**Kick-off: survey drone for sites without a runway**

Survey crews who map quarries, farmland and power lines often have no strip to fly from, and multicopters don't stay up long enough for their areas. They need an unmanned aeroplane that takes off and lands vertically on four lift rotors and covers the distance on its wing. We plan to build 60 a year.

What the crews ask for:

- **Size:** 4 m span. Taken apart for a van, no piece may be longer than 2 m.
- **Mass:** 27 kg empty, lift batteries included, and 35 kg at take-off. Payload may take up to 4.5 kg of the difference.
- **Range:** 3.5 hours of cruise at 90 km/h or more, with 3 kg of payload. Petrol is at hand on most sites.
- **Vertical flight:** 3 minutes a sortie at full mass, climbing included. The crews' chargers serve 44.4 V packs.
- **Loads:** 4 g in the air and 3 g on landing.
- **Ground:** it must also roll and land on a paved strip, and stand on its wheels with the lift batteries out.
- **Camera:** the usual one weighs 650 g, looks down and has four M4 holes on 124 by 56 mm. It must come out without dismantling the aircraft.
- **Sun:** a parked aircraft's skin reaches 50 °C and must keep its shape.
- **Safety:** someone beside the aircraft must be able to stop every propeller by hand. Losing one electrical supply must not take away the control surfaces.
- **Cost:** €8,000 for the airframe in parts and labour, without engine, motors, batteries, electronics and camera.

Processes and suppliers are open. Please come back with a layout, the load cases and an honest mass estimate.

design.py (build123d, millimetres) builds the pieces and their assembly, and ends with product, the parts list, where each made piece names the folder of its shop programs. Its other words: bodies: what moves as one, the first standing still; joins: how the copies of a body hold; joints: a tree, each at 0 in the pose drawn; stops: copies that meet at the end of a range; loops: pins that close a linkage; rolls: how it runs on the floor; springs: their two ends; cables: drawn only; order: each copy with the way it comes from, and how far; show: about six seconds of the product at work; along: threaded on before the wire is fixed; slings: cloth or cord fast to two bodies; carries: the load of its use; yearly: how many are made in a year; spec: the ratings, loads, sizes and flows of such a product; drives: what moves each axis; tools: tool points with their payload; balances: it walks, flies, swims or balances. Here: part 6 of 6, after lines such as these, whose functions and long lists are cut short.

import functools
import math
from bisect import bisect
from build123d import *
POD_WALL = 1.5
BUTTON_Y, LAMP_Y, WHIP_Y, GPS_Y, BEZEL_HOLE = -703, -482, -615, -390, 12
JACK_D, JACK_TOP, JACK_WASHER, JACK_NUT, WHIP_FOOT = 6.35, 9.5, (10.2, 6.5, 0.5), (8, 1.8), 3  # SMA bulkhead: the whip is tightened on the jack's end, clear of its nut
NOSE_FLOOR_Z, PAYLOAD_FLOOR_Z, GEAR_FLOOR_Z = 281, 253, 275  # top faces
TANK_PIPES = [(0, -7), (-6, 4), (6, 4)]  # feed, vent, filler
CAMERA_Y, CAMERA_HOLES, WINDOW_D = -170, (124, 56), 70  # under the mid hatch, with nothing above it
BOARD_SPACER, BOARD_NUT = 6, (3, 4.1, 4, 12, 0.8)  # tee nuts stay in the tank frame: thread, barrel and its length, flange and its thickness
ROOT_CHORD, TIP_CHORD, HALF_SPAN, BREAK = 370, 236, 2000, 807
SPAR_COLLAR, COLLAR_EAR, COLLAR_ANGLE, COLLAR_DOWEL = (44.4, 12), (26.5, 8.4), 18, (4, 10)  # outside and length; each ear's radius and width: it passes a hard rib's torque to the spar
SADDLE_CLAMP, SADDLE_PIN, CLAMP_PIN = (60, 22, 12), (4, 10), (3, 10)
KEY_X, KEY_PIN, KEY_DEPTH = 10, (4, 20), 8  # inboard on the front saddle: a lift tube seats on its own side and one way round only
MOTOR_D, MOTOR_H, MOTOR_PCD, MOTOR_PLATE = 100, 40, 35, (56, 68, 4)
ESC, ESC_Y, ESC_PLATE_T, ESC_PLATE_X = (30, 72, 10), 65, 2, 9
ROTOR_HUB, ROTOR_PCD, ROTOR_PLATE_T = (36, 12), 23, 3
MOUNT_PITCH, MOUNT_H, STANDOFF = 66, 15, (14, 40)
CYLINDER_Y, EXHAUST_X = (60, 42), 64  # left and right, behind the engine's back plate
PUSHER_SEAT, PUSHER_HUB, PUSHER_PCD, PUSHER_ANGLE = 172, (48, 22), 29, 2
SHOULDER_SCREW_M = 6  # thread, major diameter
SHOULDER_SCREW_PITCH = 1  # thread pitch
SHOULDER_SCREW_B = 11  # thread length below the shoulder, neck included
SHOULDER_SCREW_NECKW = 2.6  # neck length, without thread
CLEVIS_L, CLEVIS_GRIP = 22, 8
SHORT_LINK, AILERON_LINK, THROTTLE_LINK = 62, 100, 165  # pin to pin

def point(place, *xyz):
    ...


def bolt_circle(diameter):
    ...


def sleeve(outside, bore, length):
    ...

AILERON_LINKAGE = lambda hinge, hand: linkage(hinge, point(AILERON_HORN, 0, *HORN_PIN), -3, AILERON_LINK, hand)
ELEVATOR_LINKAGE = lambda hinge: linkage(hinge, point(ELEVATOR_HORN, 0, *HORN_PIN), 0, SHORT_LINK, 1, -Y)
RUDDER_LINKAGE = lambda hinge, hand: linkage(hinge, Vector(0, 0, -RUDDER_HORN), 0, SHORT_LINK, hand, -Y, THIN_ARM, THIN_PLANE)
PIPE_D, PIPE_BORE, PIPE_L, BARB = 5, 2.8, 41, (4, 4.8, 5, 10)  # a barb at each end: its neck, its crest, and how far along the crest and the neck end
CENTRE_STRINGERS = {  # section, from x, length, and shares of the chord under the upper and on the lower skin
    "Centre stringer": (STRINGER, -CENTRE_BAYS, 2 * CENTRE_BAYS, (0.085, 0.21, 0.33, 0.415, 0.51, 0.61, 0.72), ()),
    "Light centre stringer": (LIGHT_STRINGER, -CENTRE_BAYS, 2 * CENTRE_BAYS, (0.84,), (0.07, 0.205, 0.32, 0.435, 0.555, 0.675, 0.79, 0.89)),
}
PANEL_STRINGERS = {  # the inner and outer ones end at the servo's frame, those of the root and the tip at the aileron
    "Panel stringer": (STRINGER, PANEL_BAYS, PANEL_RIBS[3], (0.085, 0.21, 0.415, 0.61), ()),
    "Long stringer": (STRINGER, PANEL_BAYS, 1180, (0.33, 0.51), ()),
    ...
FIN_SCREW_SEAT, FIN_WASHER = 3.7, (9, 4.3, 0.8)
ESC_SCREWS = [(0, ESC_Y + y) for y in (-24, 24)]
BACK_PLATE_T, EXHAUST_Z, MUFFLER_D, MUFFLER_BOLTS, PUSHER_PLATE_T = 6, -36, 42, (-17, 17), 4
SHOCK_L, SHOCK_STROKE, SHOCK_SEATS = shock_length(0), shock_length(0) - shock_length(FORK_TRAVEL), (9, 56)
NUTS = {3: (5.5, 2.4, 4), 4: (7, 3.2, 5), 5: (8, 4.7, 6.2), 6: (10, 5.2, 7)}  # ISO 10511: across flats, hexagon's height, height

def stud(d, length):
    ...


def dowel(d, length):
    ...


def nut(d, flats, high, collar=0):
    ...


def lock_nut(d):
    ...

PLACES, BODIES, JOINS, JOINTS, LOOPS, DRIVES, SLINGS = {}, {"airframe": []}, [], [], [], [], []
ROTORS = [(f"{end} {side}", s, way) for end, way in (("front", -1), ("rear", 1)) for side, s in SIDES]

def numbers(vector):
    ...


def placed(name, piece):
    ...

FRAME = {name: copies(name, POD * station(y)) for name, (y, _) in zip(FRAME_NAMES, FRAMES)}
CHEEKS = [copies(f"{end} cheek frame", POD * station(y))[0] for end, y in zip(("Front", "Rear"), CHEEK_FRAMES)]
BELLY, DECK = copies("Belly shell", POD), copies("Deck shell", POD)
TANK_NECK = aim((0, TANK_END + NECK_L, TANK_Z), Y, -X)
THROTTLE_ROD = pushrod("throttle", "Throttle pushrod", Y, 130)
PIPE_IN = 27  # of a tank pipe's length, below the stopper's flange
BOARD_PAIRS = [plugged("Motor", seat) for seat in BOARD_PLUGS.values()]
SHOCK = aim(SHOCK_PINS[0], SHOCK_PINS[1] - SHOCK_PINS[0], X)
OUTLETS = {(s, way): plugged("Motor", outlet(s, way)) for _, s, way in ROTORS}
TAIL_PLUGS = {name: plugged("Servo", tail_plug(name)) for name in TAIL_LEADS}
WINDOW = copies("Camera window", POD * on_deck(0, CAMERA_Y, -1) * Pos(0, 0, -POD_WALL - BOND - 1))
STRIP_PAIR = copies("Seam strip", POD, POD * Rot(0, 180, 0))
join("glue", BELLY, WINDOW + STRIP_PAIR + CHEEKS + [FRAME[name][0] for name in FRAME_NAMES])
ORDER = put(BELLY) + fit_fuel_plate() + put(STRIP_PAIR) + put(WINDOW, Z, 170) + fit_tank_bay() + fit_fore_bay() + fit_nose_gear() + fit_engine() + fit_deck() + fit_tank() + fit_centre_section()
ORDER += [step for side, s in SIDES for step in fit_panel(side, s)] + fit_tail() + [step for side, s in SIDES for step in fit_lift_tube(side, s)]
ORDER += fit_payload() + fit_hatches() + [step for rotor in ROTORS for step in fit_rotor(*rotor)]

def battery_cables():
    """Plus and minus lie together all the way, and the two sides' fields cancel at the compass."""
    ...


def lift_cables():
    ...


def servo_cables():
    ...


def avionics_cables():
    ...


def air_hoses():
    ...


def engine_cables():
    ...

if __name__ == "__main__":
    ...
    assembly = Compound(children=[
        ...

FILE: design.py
        *placed("Aileron pushrod", stud(3, AILERON_LINK - 2 * (CLEVIS_L - CLEVIS_GRIP))),  # Aileron pushrod
        *placed("Throttle pushrod", stud(3, THROTTLE_LINK - 2 * (CLEVIS_L - CLEVIS_GRIP))),  # Throttle pushrod
        *placed("Lower rudder pin", dowel(2, 28)),  # Lower rudder pin
        *placed("Upper rudder pin", dowel(2, 40)),  # Upper rudder pin
        *placed("Collar pin", dowel(3, 28)),  # Collar pin
        *placed("Saddle pin", dowel(4, 10)),  # Saddle pin
        *placed("Collar dowel", dowel(*COLLAR_DOWEL)),  # Collar dowel
        *placed("Clamp pin", dowel(*CLAMP_PIN)),  # Clamp pin
        *placed("Key pin", dowel(*KEY_PIN)),  # Key pin
        *placed("Wing dowel", dowel(10, 40)),  # Wing dowel
        *placed("Nut M3", lock_nut(3)),  # Nut M3
        *placed("Nut M4", lock_nut(4)),  # Nut M4
        *placed("Nut M6", lock_nut(6)),  # Nut M6
        *placed("Jam nut", nut(3, *NUTS[3][:2])),  # Jam nut
        *placed("Mount washer", sleeve(12, 6.4, 1.6)),  # Mount washer
        *placed("Fin washer", sleeve(*FIN_WASHER)),  # Fin washer
        *placed("Pinch washer", sleeve(*FIN_WASHER)),  # Pinch washer
    ])

AL, AL7 = "aluminium 6061-T6", "aluminium 7075-T6"
GREY, GUNMETAL, BLACK, BARE, BIRCH = "#87929b paint", "#55595c paint", "black anodised", "aluminium", "plywood"
HATCH_HINGE = "flat surface hinge 34 x 40 with a loose pin, stainless"
PETROL_ENGINE = "two-stroke petrol aero motor, opposed twin 60 cc, 4.5 kW at 7500 rpm, with carburettor"
LIFT_MOTOR = "brushless outrunner motor 8818, 120 KV, 44.4 V, 3.3 kW, 7 N m peak"
STANDARD_SERVO, WING_SERVO = "standard digital servo with metal gears and 24 mm arm, 7.4 V, 2 N m", "thin wing servo 10 mm, digital, 7.4 V, 1.1 N m"
STAY_CORD = "braided polyester cord 2.5 mm, 1.2 kN"
SHOCK_UNIT = "sprung oil shock absorber 78 mm, 8 mm stroke, 41 N/mm, 130 N preload"


def made(material, finish, *names):
    return {name: {"folder": name.lower().replace(" ", "_"), "material": material, "finish": finish} for name in names}


def unit(name, material, finish, grams, *threads):
    return {"bought": name, "material": material, "finish": finish, "grams": grams, **({"threads": list(threads)} if threads else {})}


def thread(d, pitch, start, end, male=False):
    return {"male": male, "d": d, "pitch": pitch, "from": numbers(start), "to": numbers(end)}


def surfaces(roll, pitch, yaw):
    return {"left aileron": roll, "right aileron": -roll, "elevator": pitch, "left rudder": yaw, "right rudder": yaw, "steering": -yaw}


def rotors(turns):
    return {f"{name} rotor": 360 * turns * s * way for name, s, way in ROTORS}


BEZEL_THREAD = thread(BEZEL_HOLE, 0.75, (0, 0, 0), (0, 0, -14), True)

product = {
    "name": "Lift-plus-cruise VTOL drone, 4 m span",
    "yearly": 60,
    "pieces": {
        **made("PC", GREY, "Belly shell", "Deck shell", "Chin shell", "Nose hatch", "Fore hatch", "Mid hatch", "Wing hatch", "Centre upper skin", "Centre lower skin", "Left upper skin", "Left lower skin", "Right upper skin", "Right lower skin", "Tail upper skin", "Tail lower skin", "Fin cover"),
        **made("plywood", BIRCH, "Chin former", "Seam strip", "Pack stop", "Nose frame", "Battery frame", "Payload frame", "Tank frame", "Front wing frame", "Rear wing frame", "Front cheek frame", "Rear cheek frame", "Rear frame", "Nose floor", "Payload floor", "Gear floor", "Throttle web", "Avionics tray", "Lead comb", "Centre rib", "Centre end rib", "Panel root rib", "Panel rib 1", "Panel rib 2", "Panel rib 3", "Panel rib 4", "Panel rib 5", "Panel rib 6", "Tail rib", "Boom plug holder"),
        **made("plywood", GREY, "Firewall", "Tip rib", "Aileron spar", "Elevator spar"),
        **made("spruce", "spruce", "Tray rail", *CENTRE_STRINGERS, *PANEL_STRINGERS),
        **made(AL, BARE, "Wide nut bar", "Narrow nut bar", "Short nut bar", "Wing block", "Fuel plate", "Tank stopper", "Hard rib", "Spar collar", "Gear plate", "Tail hard rib", "Rear tube", "Tail spar", "Hard point bar", "Wing bolt bar", "Joiner sleeve", "Crush sleeve", "Socket limiter", "Pusher plate", "Engine standoff", "Wheel hub", "Axle spacer", "Fork spacer", "Bearing spacer", "Strut housing", "Strut shim", "Strut spacer", "Tiller"),
        **made(AL, GUNMETAL, "Catch plate"),
        **made(AL, BLACK, "Probe sleeve", "Upper clamp", "Lower clamp", "Saddle clamp", "Motor plate", "Controller plate", "Rotor plate", "Shock collar"),
        **made("HDPE", "white plastic", "Fuel tank"),
        **made("foam", "black foam", "Tank pad", "Autopilot pad"),
        **made("FR4", "green", "Power board", "Signal board"),
        **made(AL7, BARE, "Centre spar", "Panel spar", "Joiner pin", "Gear bar"),
        **made("spruce", GREY, "Aileron nose", "Elevator nose"),
        **made("plywood", GREY, "Aileron upper skin", "Aileron lower skin", "Aileron rib", "Aileron hinge rib", "Elevator upper skin", "Elevator lower skin", "Elevator rib", "Elevator hinge rib"),
        **made("PC", "clear", "Centre nose strip", "Left nose strip", "Right nose strip", "Tail nose strip"),
        **made("phenolic laminate", "brown plastic", "Spar bush"),
        **made("PA12", "white plastic", "Chin block", "Hatch block", "Stay anchor", "Bilge liner", "Trunk clip", "Left servo frame", "Right servo frame", "Elevator servo frame"),
        **made("PA12", GREY, "Left servo cover", "Right servo cover", "Elevator servo cover", "Left fin", "Right fin", "Left rudder", "Right rudder"),
        **made(AL7, GREY, "Tail boom", "Left lift tube", "Right lift tube"),
        **made("PA12", "black paint", "Boom socket", "Socket cap", "Tail socket"),
        **made(AL7, BLACK, "Left leg", "Right leg", "Nose strut", "Fork plate"),
        **made("brass C360", "brass", "Pivot bush", "Tank pipe"),
        **made("brass C360", "tin", "Battery post"),
        "Hinge front leaf": unit(HATCH_HINGE, "stainless steel 304", GUNMETAL, 6),
        "Hinge rear leaf": unit(HATCH_HINGE, "stainless steel 304", GUNMETAL, 6),
        "Hinge pin": unit(HATCH_HINGE, "stainless steel 304", GUNMETAL, 1),
        "Hatch magnet": {"bought": "MAGNET 10x3"},
        "Nose hatch stay": unit(STAY_CORD, "fabric", "black fabric", 1.5),
        "Fore hatch stay": unit(STAY_CORD, "fabric", "black fabric", 1.5),
        "Pitot probe": unit("pitot-static probe 6 x 197, two nipples for 2 mm hose", AL, BLACK, 14),
        "Airspeed sensor": unit("differential pressure sensor 1 psi, two barbs for 2 mm hose, I2C, 5 V", "ABS", "black plastic", 8),
        "Whip antenna": unit("whip antenna 900 MHz, SMA, with knuckle", "TPE", "black plastic", 22, thread(JACK_D, 0.7, (0, 0, WHIP_FOOT), (0, 0, JACK_TOP))),
        "Antenna jack": unit("SMA bulkhead jack on RG316 lead", "brass", "gold", 4, thread(JACK_D, 0.7, (0, 0, -POD_WALL), (0, 0, JACK_TOP), True)),
        "Jack washer": unit("toothed lock washer for an SMA bulkhead, 1/4 inch", "phosphor bronze", "gold", 0.2),
        "Jack nut": unit("SMA panel nut 1/4-36, 8 across flats", "brass", "gold", 0.4, thread(JACK_D, 0.7, (0, 0, 0), (0, 0, JACK_NUT[1]))),
        "Satellite antenna": unit("satellite receiver with patch antenna and compass, 5 V", "ABS", "black plastic", 32),
        "Arming button": unit("latching panel push button 12 mm, changeover, sealed, 48 V 0.1 A", AL, GUNMETAL, 5, BEZEL_THREAD),
        "Stop button": unit("latching panel push button 12 mm, changeover, sealed, red, 48 V 0.1 A", AL, "#c0261f paint", 5, BEZEL_THREAD),
        "Status lamp": unit("panel LED lamp 12 mm, 5 V 20 mA", AL, GUNMETAL, 4, BEZEL_THREAD),
        "Bezel nut": unit("panel nut M12 x 0.75, 14 across flats", "brass", "nickel", 1, thread(BEZEL_HOLE, 0.75, (0, 0, 0), (0, 0, 2))),
        "Ignition switch": unit("toggle switch M6, on-off, 5 A 28 V", "brass", "nickel", 5, thread(6, 0.75, (0, 0, -POD_WALL), (0, 0, 5.5), True)),
        "Master switch": unit("toggle switch M6, on-off, locking lever, 5 A 28 V", "brass", "nickel", 5, thread(6, 0.75, (0, 0, -POD_WALL), (0, 0, 5.5), True)),
        "Switch nut": unit("panel nut M6 x 0.75, 8 across flats", "brass", "nickel", 0.4, thread(6, 0.75, (0, 0, 0), (0, 0, 1.6))),
        "Camera": unit("mapping camera 42 MP with 35 mm lens and its own battery", AL, BLACK, 650),
        "Camera window": unit("optical window 84 x 2", "glass", "clear", 28),
        "Autopilot": unit("autopilot with three inertial units, barometers and two 5 V inputs, 2.5 W", AL, "orange paint", 73),
        "Telemetry radio": unit("telemetry radio 900 MHz 1 W, 5 V", AL, BARE, 15),
        "Lift battery": unit("lithium polymer battery 12S 44.4 V 8 Ah 25C, with protection board and thermistor", "PVC", "blue plastic", 1950),
        "Pack socket": unit("anti-spark battery socket, panel mount, two 8 mm contacts, 180 A", "PA6", "black plastic", 20),
        "Pack plug": unit("anti-spark battery plug, two 8 mm contacts, 180 A", "PA6", "black plastic", 18),
        "Cable lug": unit("tube cable lug 16 mm2, M6, tinned", "copper", "tin", 4.9),
        "Servo battery": unit("lithium polymer battery 2S 7.4 V 3.3 Ah, with protection board, thermistor and XT30 plug", "PVC", "blue plastic", 170),
        "Ignition battery": unit("lithium-ion battery 2S2P 7.2 V 7 Ah, with protection board, thermistor and two-pole plug", "PVC", "blue plastic", 205),
        "Battery strap": unit("hook-and-loop strap 20 x 550", "fabric", "black fabric", 10),
        "Small strap": unit("hook-and-loop strap 20 x 200", "fabric", "black fabric", 4),
        "Ignition strap": unit("hook-and-loop strap 20 x 200", "fabric", "black fabric", 4),
        "Tank strap": unit("hook-and-loop strap 20 x 700, polyester", "fabric", "black fabric", 12),
        "Fuel clunk": unit("felt clunk filter 16 x 30", "brass", "white felt", 18),
        "Filler clunk": unit("plain fuel clunk 10 x 20", "brass", "brass", 8),
        "Neck clip": unit("worm-drive hose clip 25 to 40, 9 wide, DIN 3017", "stainless steel 304", "stainless steel", 16),
        "Fuelling valve": unit("self-closing fuelling valve for petrol, panel mount M12, 4 mm barb, FKM seal", AL, BARE, 7, BEZEL_THREAD),
        "Vent valve": unit("two-way tank vent valve for petrol, 50 mbar, panel mount M12, 4 mm barb, FKM seal", AL, BARE, 7, BEZEL_THREAD),
        "Stopper ring": {"bought": "ORING 27x2", "material": "rubber FKM"},
        "Engine": unit(PETROL_ENGINE, "aluminium A356", BARE, 1180, *[thread(5, 0.8, (s * EXHAUST_X, at + y, EXHAUST_Z), (s * EXHAUST_X, at + y, EXHAUST_Z + 11)) for s, at in zip((1, -1), CYLINDER_Y) for y in MUFFLER_BOLTS]),
        "Crankshaft": unit(PETROL_ENGINE, "alloy steel 42CrMo4", "steel", 420, *[thread(5, 0.8, (x, y, 0), (x, y, -12)) for x, y in bolt_circle(PUSHER_PCD)]),
        "Throttle shaft": unit(PETROL_ENGINE, "brass", "brass", 8),
        "Muffler": unit("muffler for a 30 cc cylinder", AL, BARE, 95),
        "Ignition box": unit("capacitor-discharge ignition for two cylinders, 7.4 V 1 A", AL, BARE, 180),
        "Rubber mount": unit("rubber buffer mount 20 x 15 M6, two studs 18 mm", "zinc steel", "black rubber", 21, thread(6, 1, (0, 0, 0), (0, 0, -18), True), thread(6, 1, (0, 0, MOUNT_H), (0, 0, MOUNT_H + 18), True)),
        "Pusher propeller": unit("wooden pusher propeller 20.5 x 14 inch", "beech", "#7a4526 paint", 110),
        "Motor base": unit(LIFT_MOTOR, AL, BLACK, 90, *[thread(4, 0.7, (x, y, 0), (x, y, 7.5)) for x, y in bolt_circle(MOTOR_PCD)]),
        "Motor windings": unit(LIFT_MOTOR, "copper", "copper", 430),
        "Motor bearing": unit(LIFT_MOTOR, "bearing steel 100Cr6", "steel", 6),
        "Motor bell": unit(LIFT_MOTOR, AL, BLACK, 250, *[thread(3, 0.5, (x, y, MOTOR_H), (x, y, MOTOR_H - 6.5)) for x, y in bolt_circle(ROTOR_PCD)]),
        "Motor controller": unit("brushless speed controller 80 A, 120 A peak, 12S, with opto-coupled input", AL, BLACK, 75, *[thread(3, 0.5, (x, y - ESC_Y, 0), (x, y - ESC_Y, -6)) for x, y in ESC_SCREWS]),
        "Anticlockwise rotor": unit("carbon propeller 29.5 x 9.5 inch, anticlockwise", "carbon fibre", "black plastic", 100),
        "Clockwise rotor": unit("carbon propeller 29.5 x 9.5 inch, clockwise", "carbon fibre", "black plastic", 100),
        "Servo case": unit(STANDARD_SERVO, "PA6-GF30", "black plastic", 58.8),
        "Servo output": unit(STANDARD_SERVO, AL, BARE, 3.2),
        "Thin servo case": unit(WING_SERVO, AL, BLACK, 26),
        "Thin servo output": unit(WING_SERVO, AL, BARE, 2),
        "Clevis": unit("clevis M3 for a 2 mm pin", AL, BARE, 1.2, thread(3, 0.5, (CLEVIS_L, 0, 0), (CLEVIS_L - CLEVIS_GRIP - 2, 0, 0)), thread(1.6, 0.35, (0, 0, -1.1), (0, 0, -3))),
        "Clevis pin": unit("shoulder screw M1.6, shoulder 2 x 4.1", "stainless steel 304", "stainless steel", 0.3, thread(1.6, 0.35, (0, 0, -4.1), (0, 0, -6), True)),
        "Tube grommet": unit("rubber grommet for a 14 mm hole", "rubber NBR", "black rubber", 0.4),
        "Rib grommet": unit("rubber grommet for a 22 mm hole", "rubber NBR", "black rubber", 0.6),
        "Firewall grommet": unit("rubber sleeve grommet for a 10 mm hole", "rubber NBR", "black rubber", 0.6),
        "Control horn": unit("control horn 22 mm", "PA6-GF30", "black plastic", 2),
        "Point hinge fork": unit("pinned point hinge 4.5 mm", "PA6", "white plastic", 0.5),
        "Point hinge eye": unit("pinned point hinge 4.5 mm", "PA6", "white plastic", 0.4),
        "Wing plug": unit("six-pole wing connector, 35 A", "PA6", "green plastic", 3),
        "Boom plug": unit("six-pole wing connector, the half with pins, for a lead, 35 A", "PA6", "green plastic", 3),
        "Motor socket": unit("keyed power socket XT90 (2+2), two 4.5 mm contacts and two signal pins, 90 A", "PA6", "yellow plastic", 8),
        "Motor plug": unit("keyed power plug XT90 (2+2), two 4.5 mm contacts and two signal pins, 90 A", "PA6", "black plastic", 8),
        "Servo socket": unit("keyed three-pole servo socket, 5 A", "PA6", "black plastic", 0.7),
        "Servo plug": unit("keyed three-pole servo plug, 5 A", "PA6", "black plastic", 0.6),
        "Boom pin": unit("stainless clevis pin ISO 2341 B 6 x 45", "stainless steel 304", "stainless steel", 11),
        "Pin ring": unit("safety ring 24 x 1, spring wire", "stainless spring steel 301", "stainless steel", 0.5),
        "Tube cap": unit("push-on vinyl end cap for tube 30, 28 long", "soft PVC", "black plastic", 6),
        "Main tyre": unit("solid tyre 100 x 22", "rubber", "black rubber", 88),
        "Nose tyre": unit("solid tyre 88 x 22", "rubber", "black rubber", 62),
        "Shock body": unit(SHOCK_UNIT, AL, "#1f4fb4 paint", 14),
        "Shock rod": unit(SHOCK_UNIT, "stainless steel 304", "stainless steel", 12),
        "Shock spring": unit(SHOCK_UNIT, "spring steel", "#1f4fb4 paint", 20),
        "Tee nut": unit("tee nut M4 x 8, four prongs, steel", "mild steel", "zinc steel", 2, thread(4, 0.7, (0, 0, -6.9), (0, 0, 1.1))),
        "Board nut": unit("tee nut M3 x 4, three prongs, steel", "mild steel", "zinc steel", 0.9, thread(3, 0.5, (0, 0, -BOARD_NUT[2]), (0, 0, BOARD_NUT[4]))),
        "Axle": unit("shoulder screw 8 x 40, M6, ISO 7379, 12.9", "alloy steel 12.9", "blackened steel", 23, thread(SHOULDER_SCREW_M, SHOULDER_SCREW_PITCH, (0, 0, -SHOULDER_SCREW_NECKW), (0, 0, -SHOULDER_SCREW_B), True)),
        "Board spacer": unit("round spacer M3 x 6, bore 3.2, outside 6, nylon", "PA6", "natural white nylon", 0.138),
        "Strut washer": unit("large or penny washer ISO7093 M6, 18 x 1.6, zinc steel", "mild steel", "zinc steel", 2.79),
        "Wheel bearing inner": {"bought": "BEARING 608-2RS"},
        "Wheel bearing outer": {"bought": "BEARING 608-2RS"},
        "Strut bearing inner": {"bought": "BEARING 6802-2RS"},
        "Strut bearing outer": {"bought": "BEARING 6802-2RS"},
        "Controller screw": {"bought": "ISO4762 M3x6"},
        "Equipment screw": {"bought": "ISO4762 M3x16"},
        "Board screw": {"bought": "ISO4762 M3x16"},
        "Tray screw": {"bought": "ISO4762 M3x20"},
        "Rotor screw": {"bought": "ISO4762 M3x20"},
        "Plate screw": {"bought": "ISO4762 M3x10"},
        "Clamp screw": {"bought": "ISO4762 M3x35"},
        "Motor screw": {"bought": "ISO4762 M4x10"},
        "Camera screw": {"bought": "ISO4762 M4x12"},
        "Housing screw": {"bought": "ISO4762 M4x16"},
        "Upper shock bolt": {"bought": "ISO4762 M4x20"},
        "Pinch screw": {"bought": "ISO4762 M4x20"},
        "Fin screw": {"bought": "ISO4762 M4x25"},
        "Lower shock bolt": {"bought": "ISO4762 M4x40"},
        "Tail bolt": {"bought": "ISO4762 M4x55"},
        "Joiner bolt": {"bought": "ISO4762 M5x12"},
        "Socket screw": {"bought": "ISO4762 M5x25"},
        "Pusher bolt": {"bought": "ISO4762 M5x35"},
        "Long bolt M5": {"bought": "ISO4762 M5x55"},
        "Engine bolt": {"bought": "ISO4762 M6x16"},
        "Wing bolt": {"bought": "ISO4762 M6x35"},
        "Pivot bolt": {"bought": "ISO4762 M6x40"},
        "Hinge screw": {"bought": "ISO7380 M3x6"},
        "Catch screw": {"bought": "ISO7380 M3x10"},
        "Gear bolt": {"bought": "ISO7380 M5x20"},
        "Strut screw": {"bought": "ISO7380 M6x12"},
        "Lug screw": {"bought": "ISO7380 M6x12"},
        "Leg bolt": {"bought": "ISO7380 M6x20"},
        "Plug screw": {"bought": "ISO7380 M3x12"},
        "Tapping screw": {"bought": "TAPPING 2.9x9.5"},
        "Small tapping screw": {"bought": "TAPPING 2.2x9.5"},
        "Tiller set screw": {"bought": "ISO4026 M3x6"},
        "Short pushrod": {"bought": "ROD M3x34"},
        "Aileron pushrod": {"bought": "ROD M3x72"},
        "Throttle pushrod": {"bought": "ROD M3x137"},
        "Lower rudder pin": {"bought": "ISO2338 2x28"},
        "Upper rudder pin": {"bought": "ISO2338 2x40"},
        "Collar pin": {"bought": "ISO2338 3x28"},
        "Saddle pin": {"bought": "ISO2338 4x10"},
        "Collar dowel": {"bought": "ISO2338 4x10"},
        "Clamp pin": {"bought": "ISO2338 3x10"},
        "Key pin": {"bought": "ISO2338 4x20"},
        "Wing dowel": {"bought": "ISO2338 10x40"},
        "Nut M3": {"bought": "ISO10511 M3"},
        "Nut M4": {"bought": "ISO10511 M4"},
        "Nut M6": {"bought": "ISO7040 M6"},
        "Jam nut": {"bought": "ISO4032 M3"},
        "Mount washer": {"bought": "ISO7089 M6"},
        "Fin washer": {"bought": "ISO7089 M4"},
        "Pinch washer": {"bought": "ISO7089 M4"},
    },
    "bodies": BODIES,
    # Glue is structural epoxy; under the skins of wing and tail it is a flexible grade. Every screw in a metal thread has thread
    # locker, or a dry nylon patch where it passes through polycarbonate, which the liquid would crack. Every nut but the tee
    # nuts and those of the pushrods and the panel fittings has a nylon insert.
    "joins": JOINS,
    "joints": JOINTS,
    "loops": LOOPS,
    "stops": [{"joint": "shock rod", "at": at, "between": ["Shock rod-1", "Shock body-1"]} for at in (0, round(SHOCK_STROKE, 2))],
    "slings": SLINGS,
    "springs": [{"copy": "Shock spring-1", "from": ["shock rod", numbers(point(SHOCK, 0, 0, SHOCK_SEATS[0]))], "to": ["shock", numbers(point(SHOCK, 0, 0, SHOCK_SEATS[1]))]}],
    "drives": DRIVES,
    "tools": [{"on": "Payload floor-1", "at": [0, CAMERA_Y, PAYLOAD_FLOOR_Z], "payload_kg": 4.5}],
    "carries": [{"on": ["Payload floor-1"], "newtons": 44}],
    "balances": True,  # it flies: rated for 39 kg at take-off, 4 g in the air and 3 g on landing
    "rolls": {"along": [0, -1, 0], "wheels": [[name, BODIES[name][1]] for name in ("left wheel", "right wheel", "nose wheel")]},
    # Lift rail: two 12S packs in parallel, 44.4 V: 150 A hovering and 190 A climbing at 39 kg, 297 A at full power and 352 A at
    #   peak torque. Each pack gives half of it through its own 180 A plug and a clipped 6 AWG pair to posts on the power board.
    #   Each lift motor has 90 A of fuses in holders, a socket on the board, a 12 AWG pair and a signal lead over the wing's
    #   back and through the wing to the plug at its tube, an 80 A controller and three phase leads. The arming button sets and
    #   resets the latch of the board's stop switch: pressed in, it precharges the controllers and then connects them; let out,
    #   it cuts all four off, whatever the autopilot does. Chatter or a broken lead leaves the latch as it is.
    # Stop: the tailplane's button has a three-core lead through the right boom and the wing to the signal board. Pressed in, it
    #   resets that latch over the converter's lead and opens the ignition's opto switch, whatever the autopilot does. The latch
    #   is set again only when the arming button has been let out and pressed anew. With the lead broken, the autopilot won't arm.
    # Servo rail: 8.1 V, 5 A from the power board's converter; the servo battery adds what more the servos ask, up to 15 A with
    #   all stalled, and takes over if the converter fails. The master switch cuts both off by closing, so that an open contact,
    #   plug or lead leaves them on. Each of the seven servos has a fuse, a three-core lead from its header and a plug in its
    #   bay or at the header: those of the ailerons pass the wing plugs, those of the elevator and the rudders the plugs at
    #   both ends of the booms.
    # Avionics rail: 5 V, 1.5 A twice over, from two switching modules on the signal board, one on the servo rail and one on the
    #   servo battery, to the autopilot. It feeds and reads the radio, the satellite receiver, the airspeed sensor, the status
    #   lamp and the camera's trigger.
    # Ignition rail: 7.2 V, 1 A, from its own 7 Ah battery, which plugs into the signal board, through the hand switch and the
    #   board's opto switch to the ignition box behind the firewall, with two plug leads and the Hall sensor's lead. Either
    #   switch stops the engine. The autopilot reads the battery's voltage through an isolation amplifier.
    # Fuel: clunk, feed pipe and hose to the carburettor's pump; the tank breathes through its riser and the vent valve, and is
    #   filled and emptied through the other valve and a second clunk. All hose joints in the pod lie over the bilge liner.
    # Air: two hoses, for total and static pressure, from the probe's nipples to the airspeed sensor's barbs.
    "cables": battery_cables() + lift_cables() + servo_cables() + avionics_cables() + air_hoses() + engine_cables(),
    "order": ORDER,
    "show": [
        {"move": {**surfaces(20, 25, 25), "nose fork": 8}, "seconds": 0.6},
        {"move": {**surfaces(-20, -25, -25), "nose fork": 0}, "seconds": 0.9},
        {"move": {**surfaces(0, 0, 0), "throttle": -35, "pusher": 720, "roll": 400}, "seconds": 1.3},
        {"move": {**rotors(3), "pusher": 1440}, "seconds": 1.6, "steady": True},
        {"move": {**rotors(6), **surfaces(10, -12, 0), "throttle": 35, "pusher": 3240}, "seconds": 1.6, "steady": True},
    ],
    "spec": {
        "size": [2 * HALF_SPAN, None, None],
        "grams": 27000,  # 35 kg at take-off, less fuel and the rest of the payload
        "volts": 44.4,
        "flows": [{"of": "petrol", "bar": 0.1, "bore": 2.5, **{end: numbers(point(TANK_NECK, *TANK_PIPES[0], at - PIPE_IN)) for end, at in (("in", 2), ("out", PIPE_L - 2))}}],
    },
}
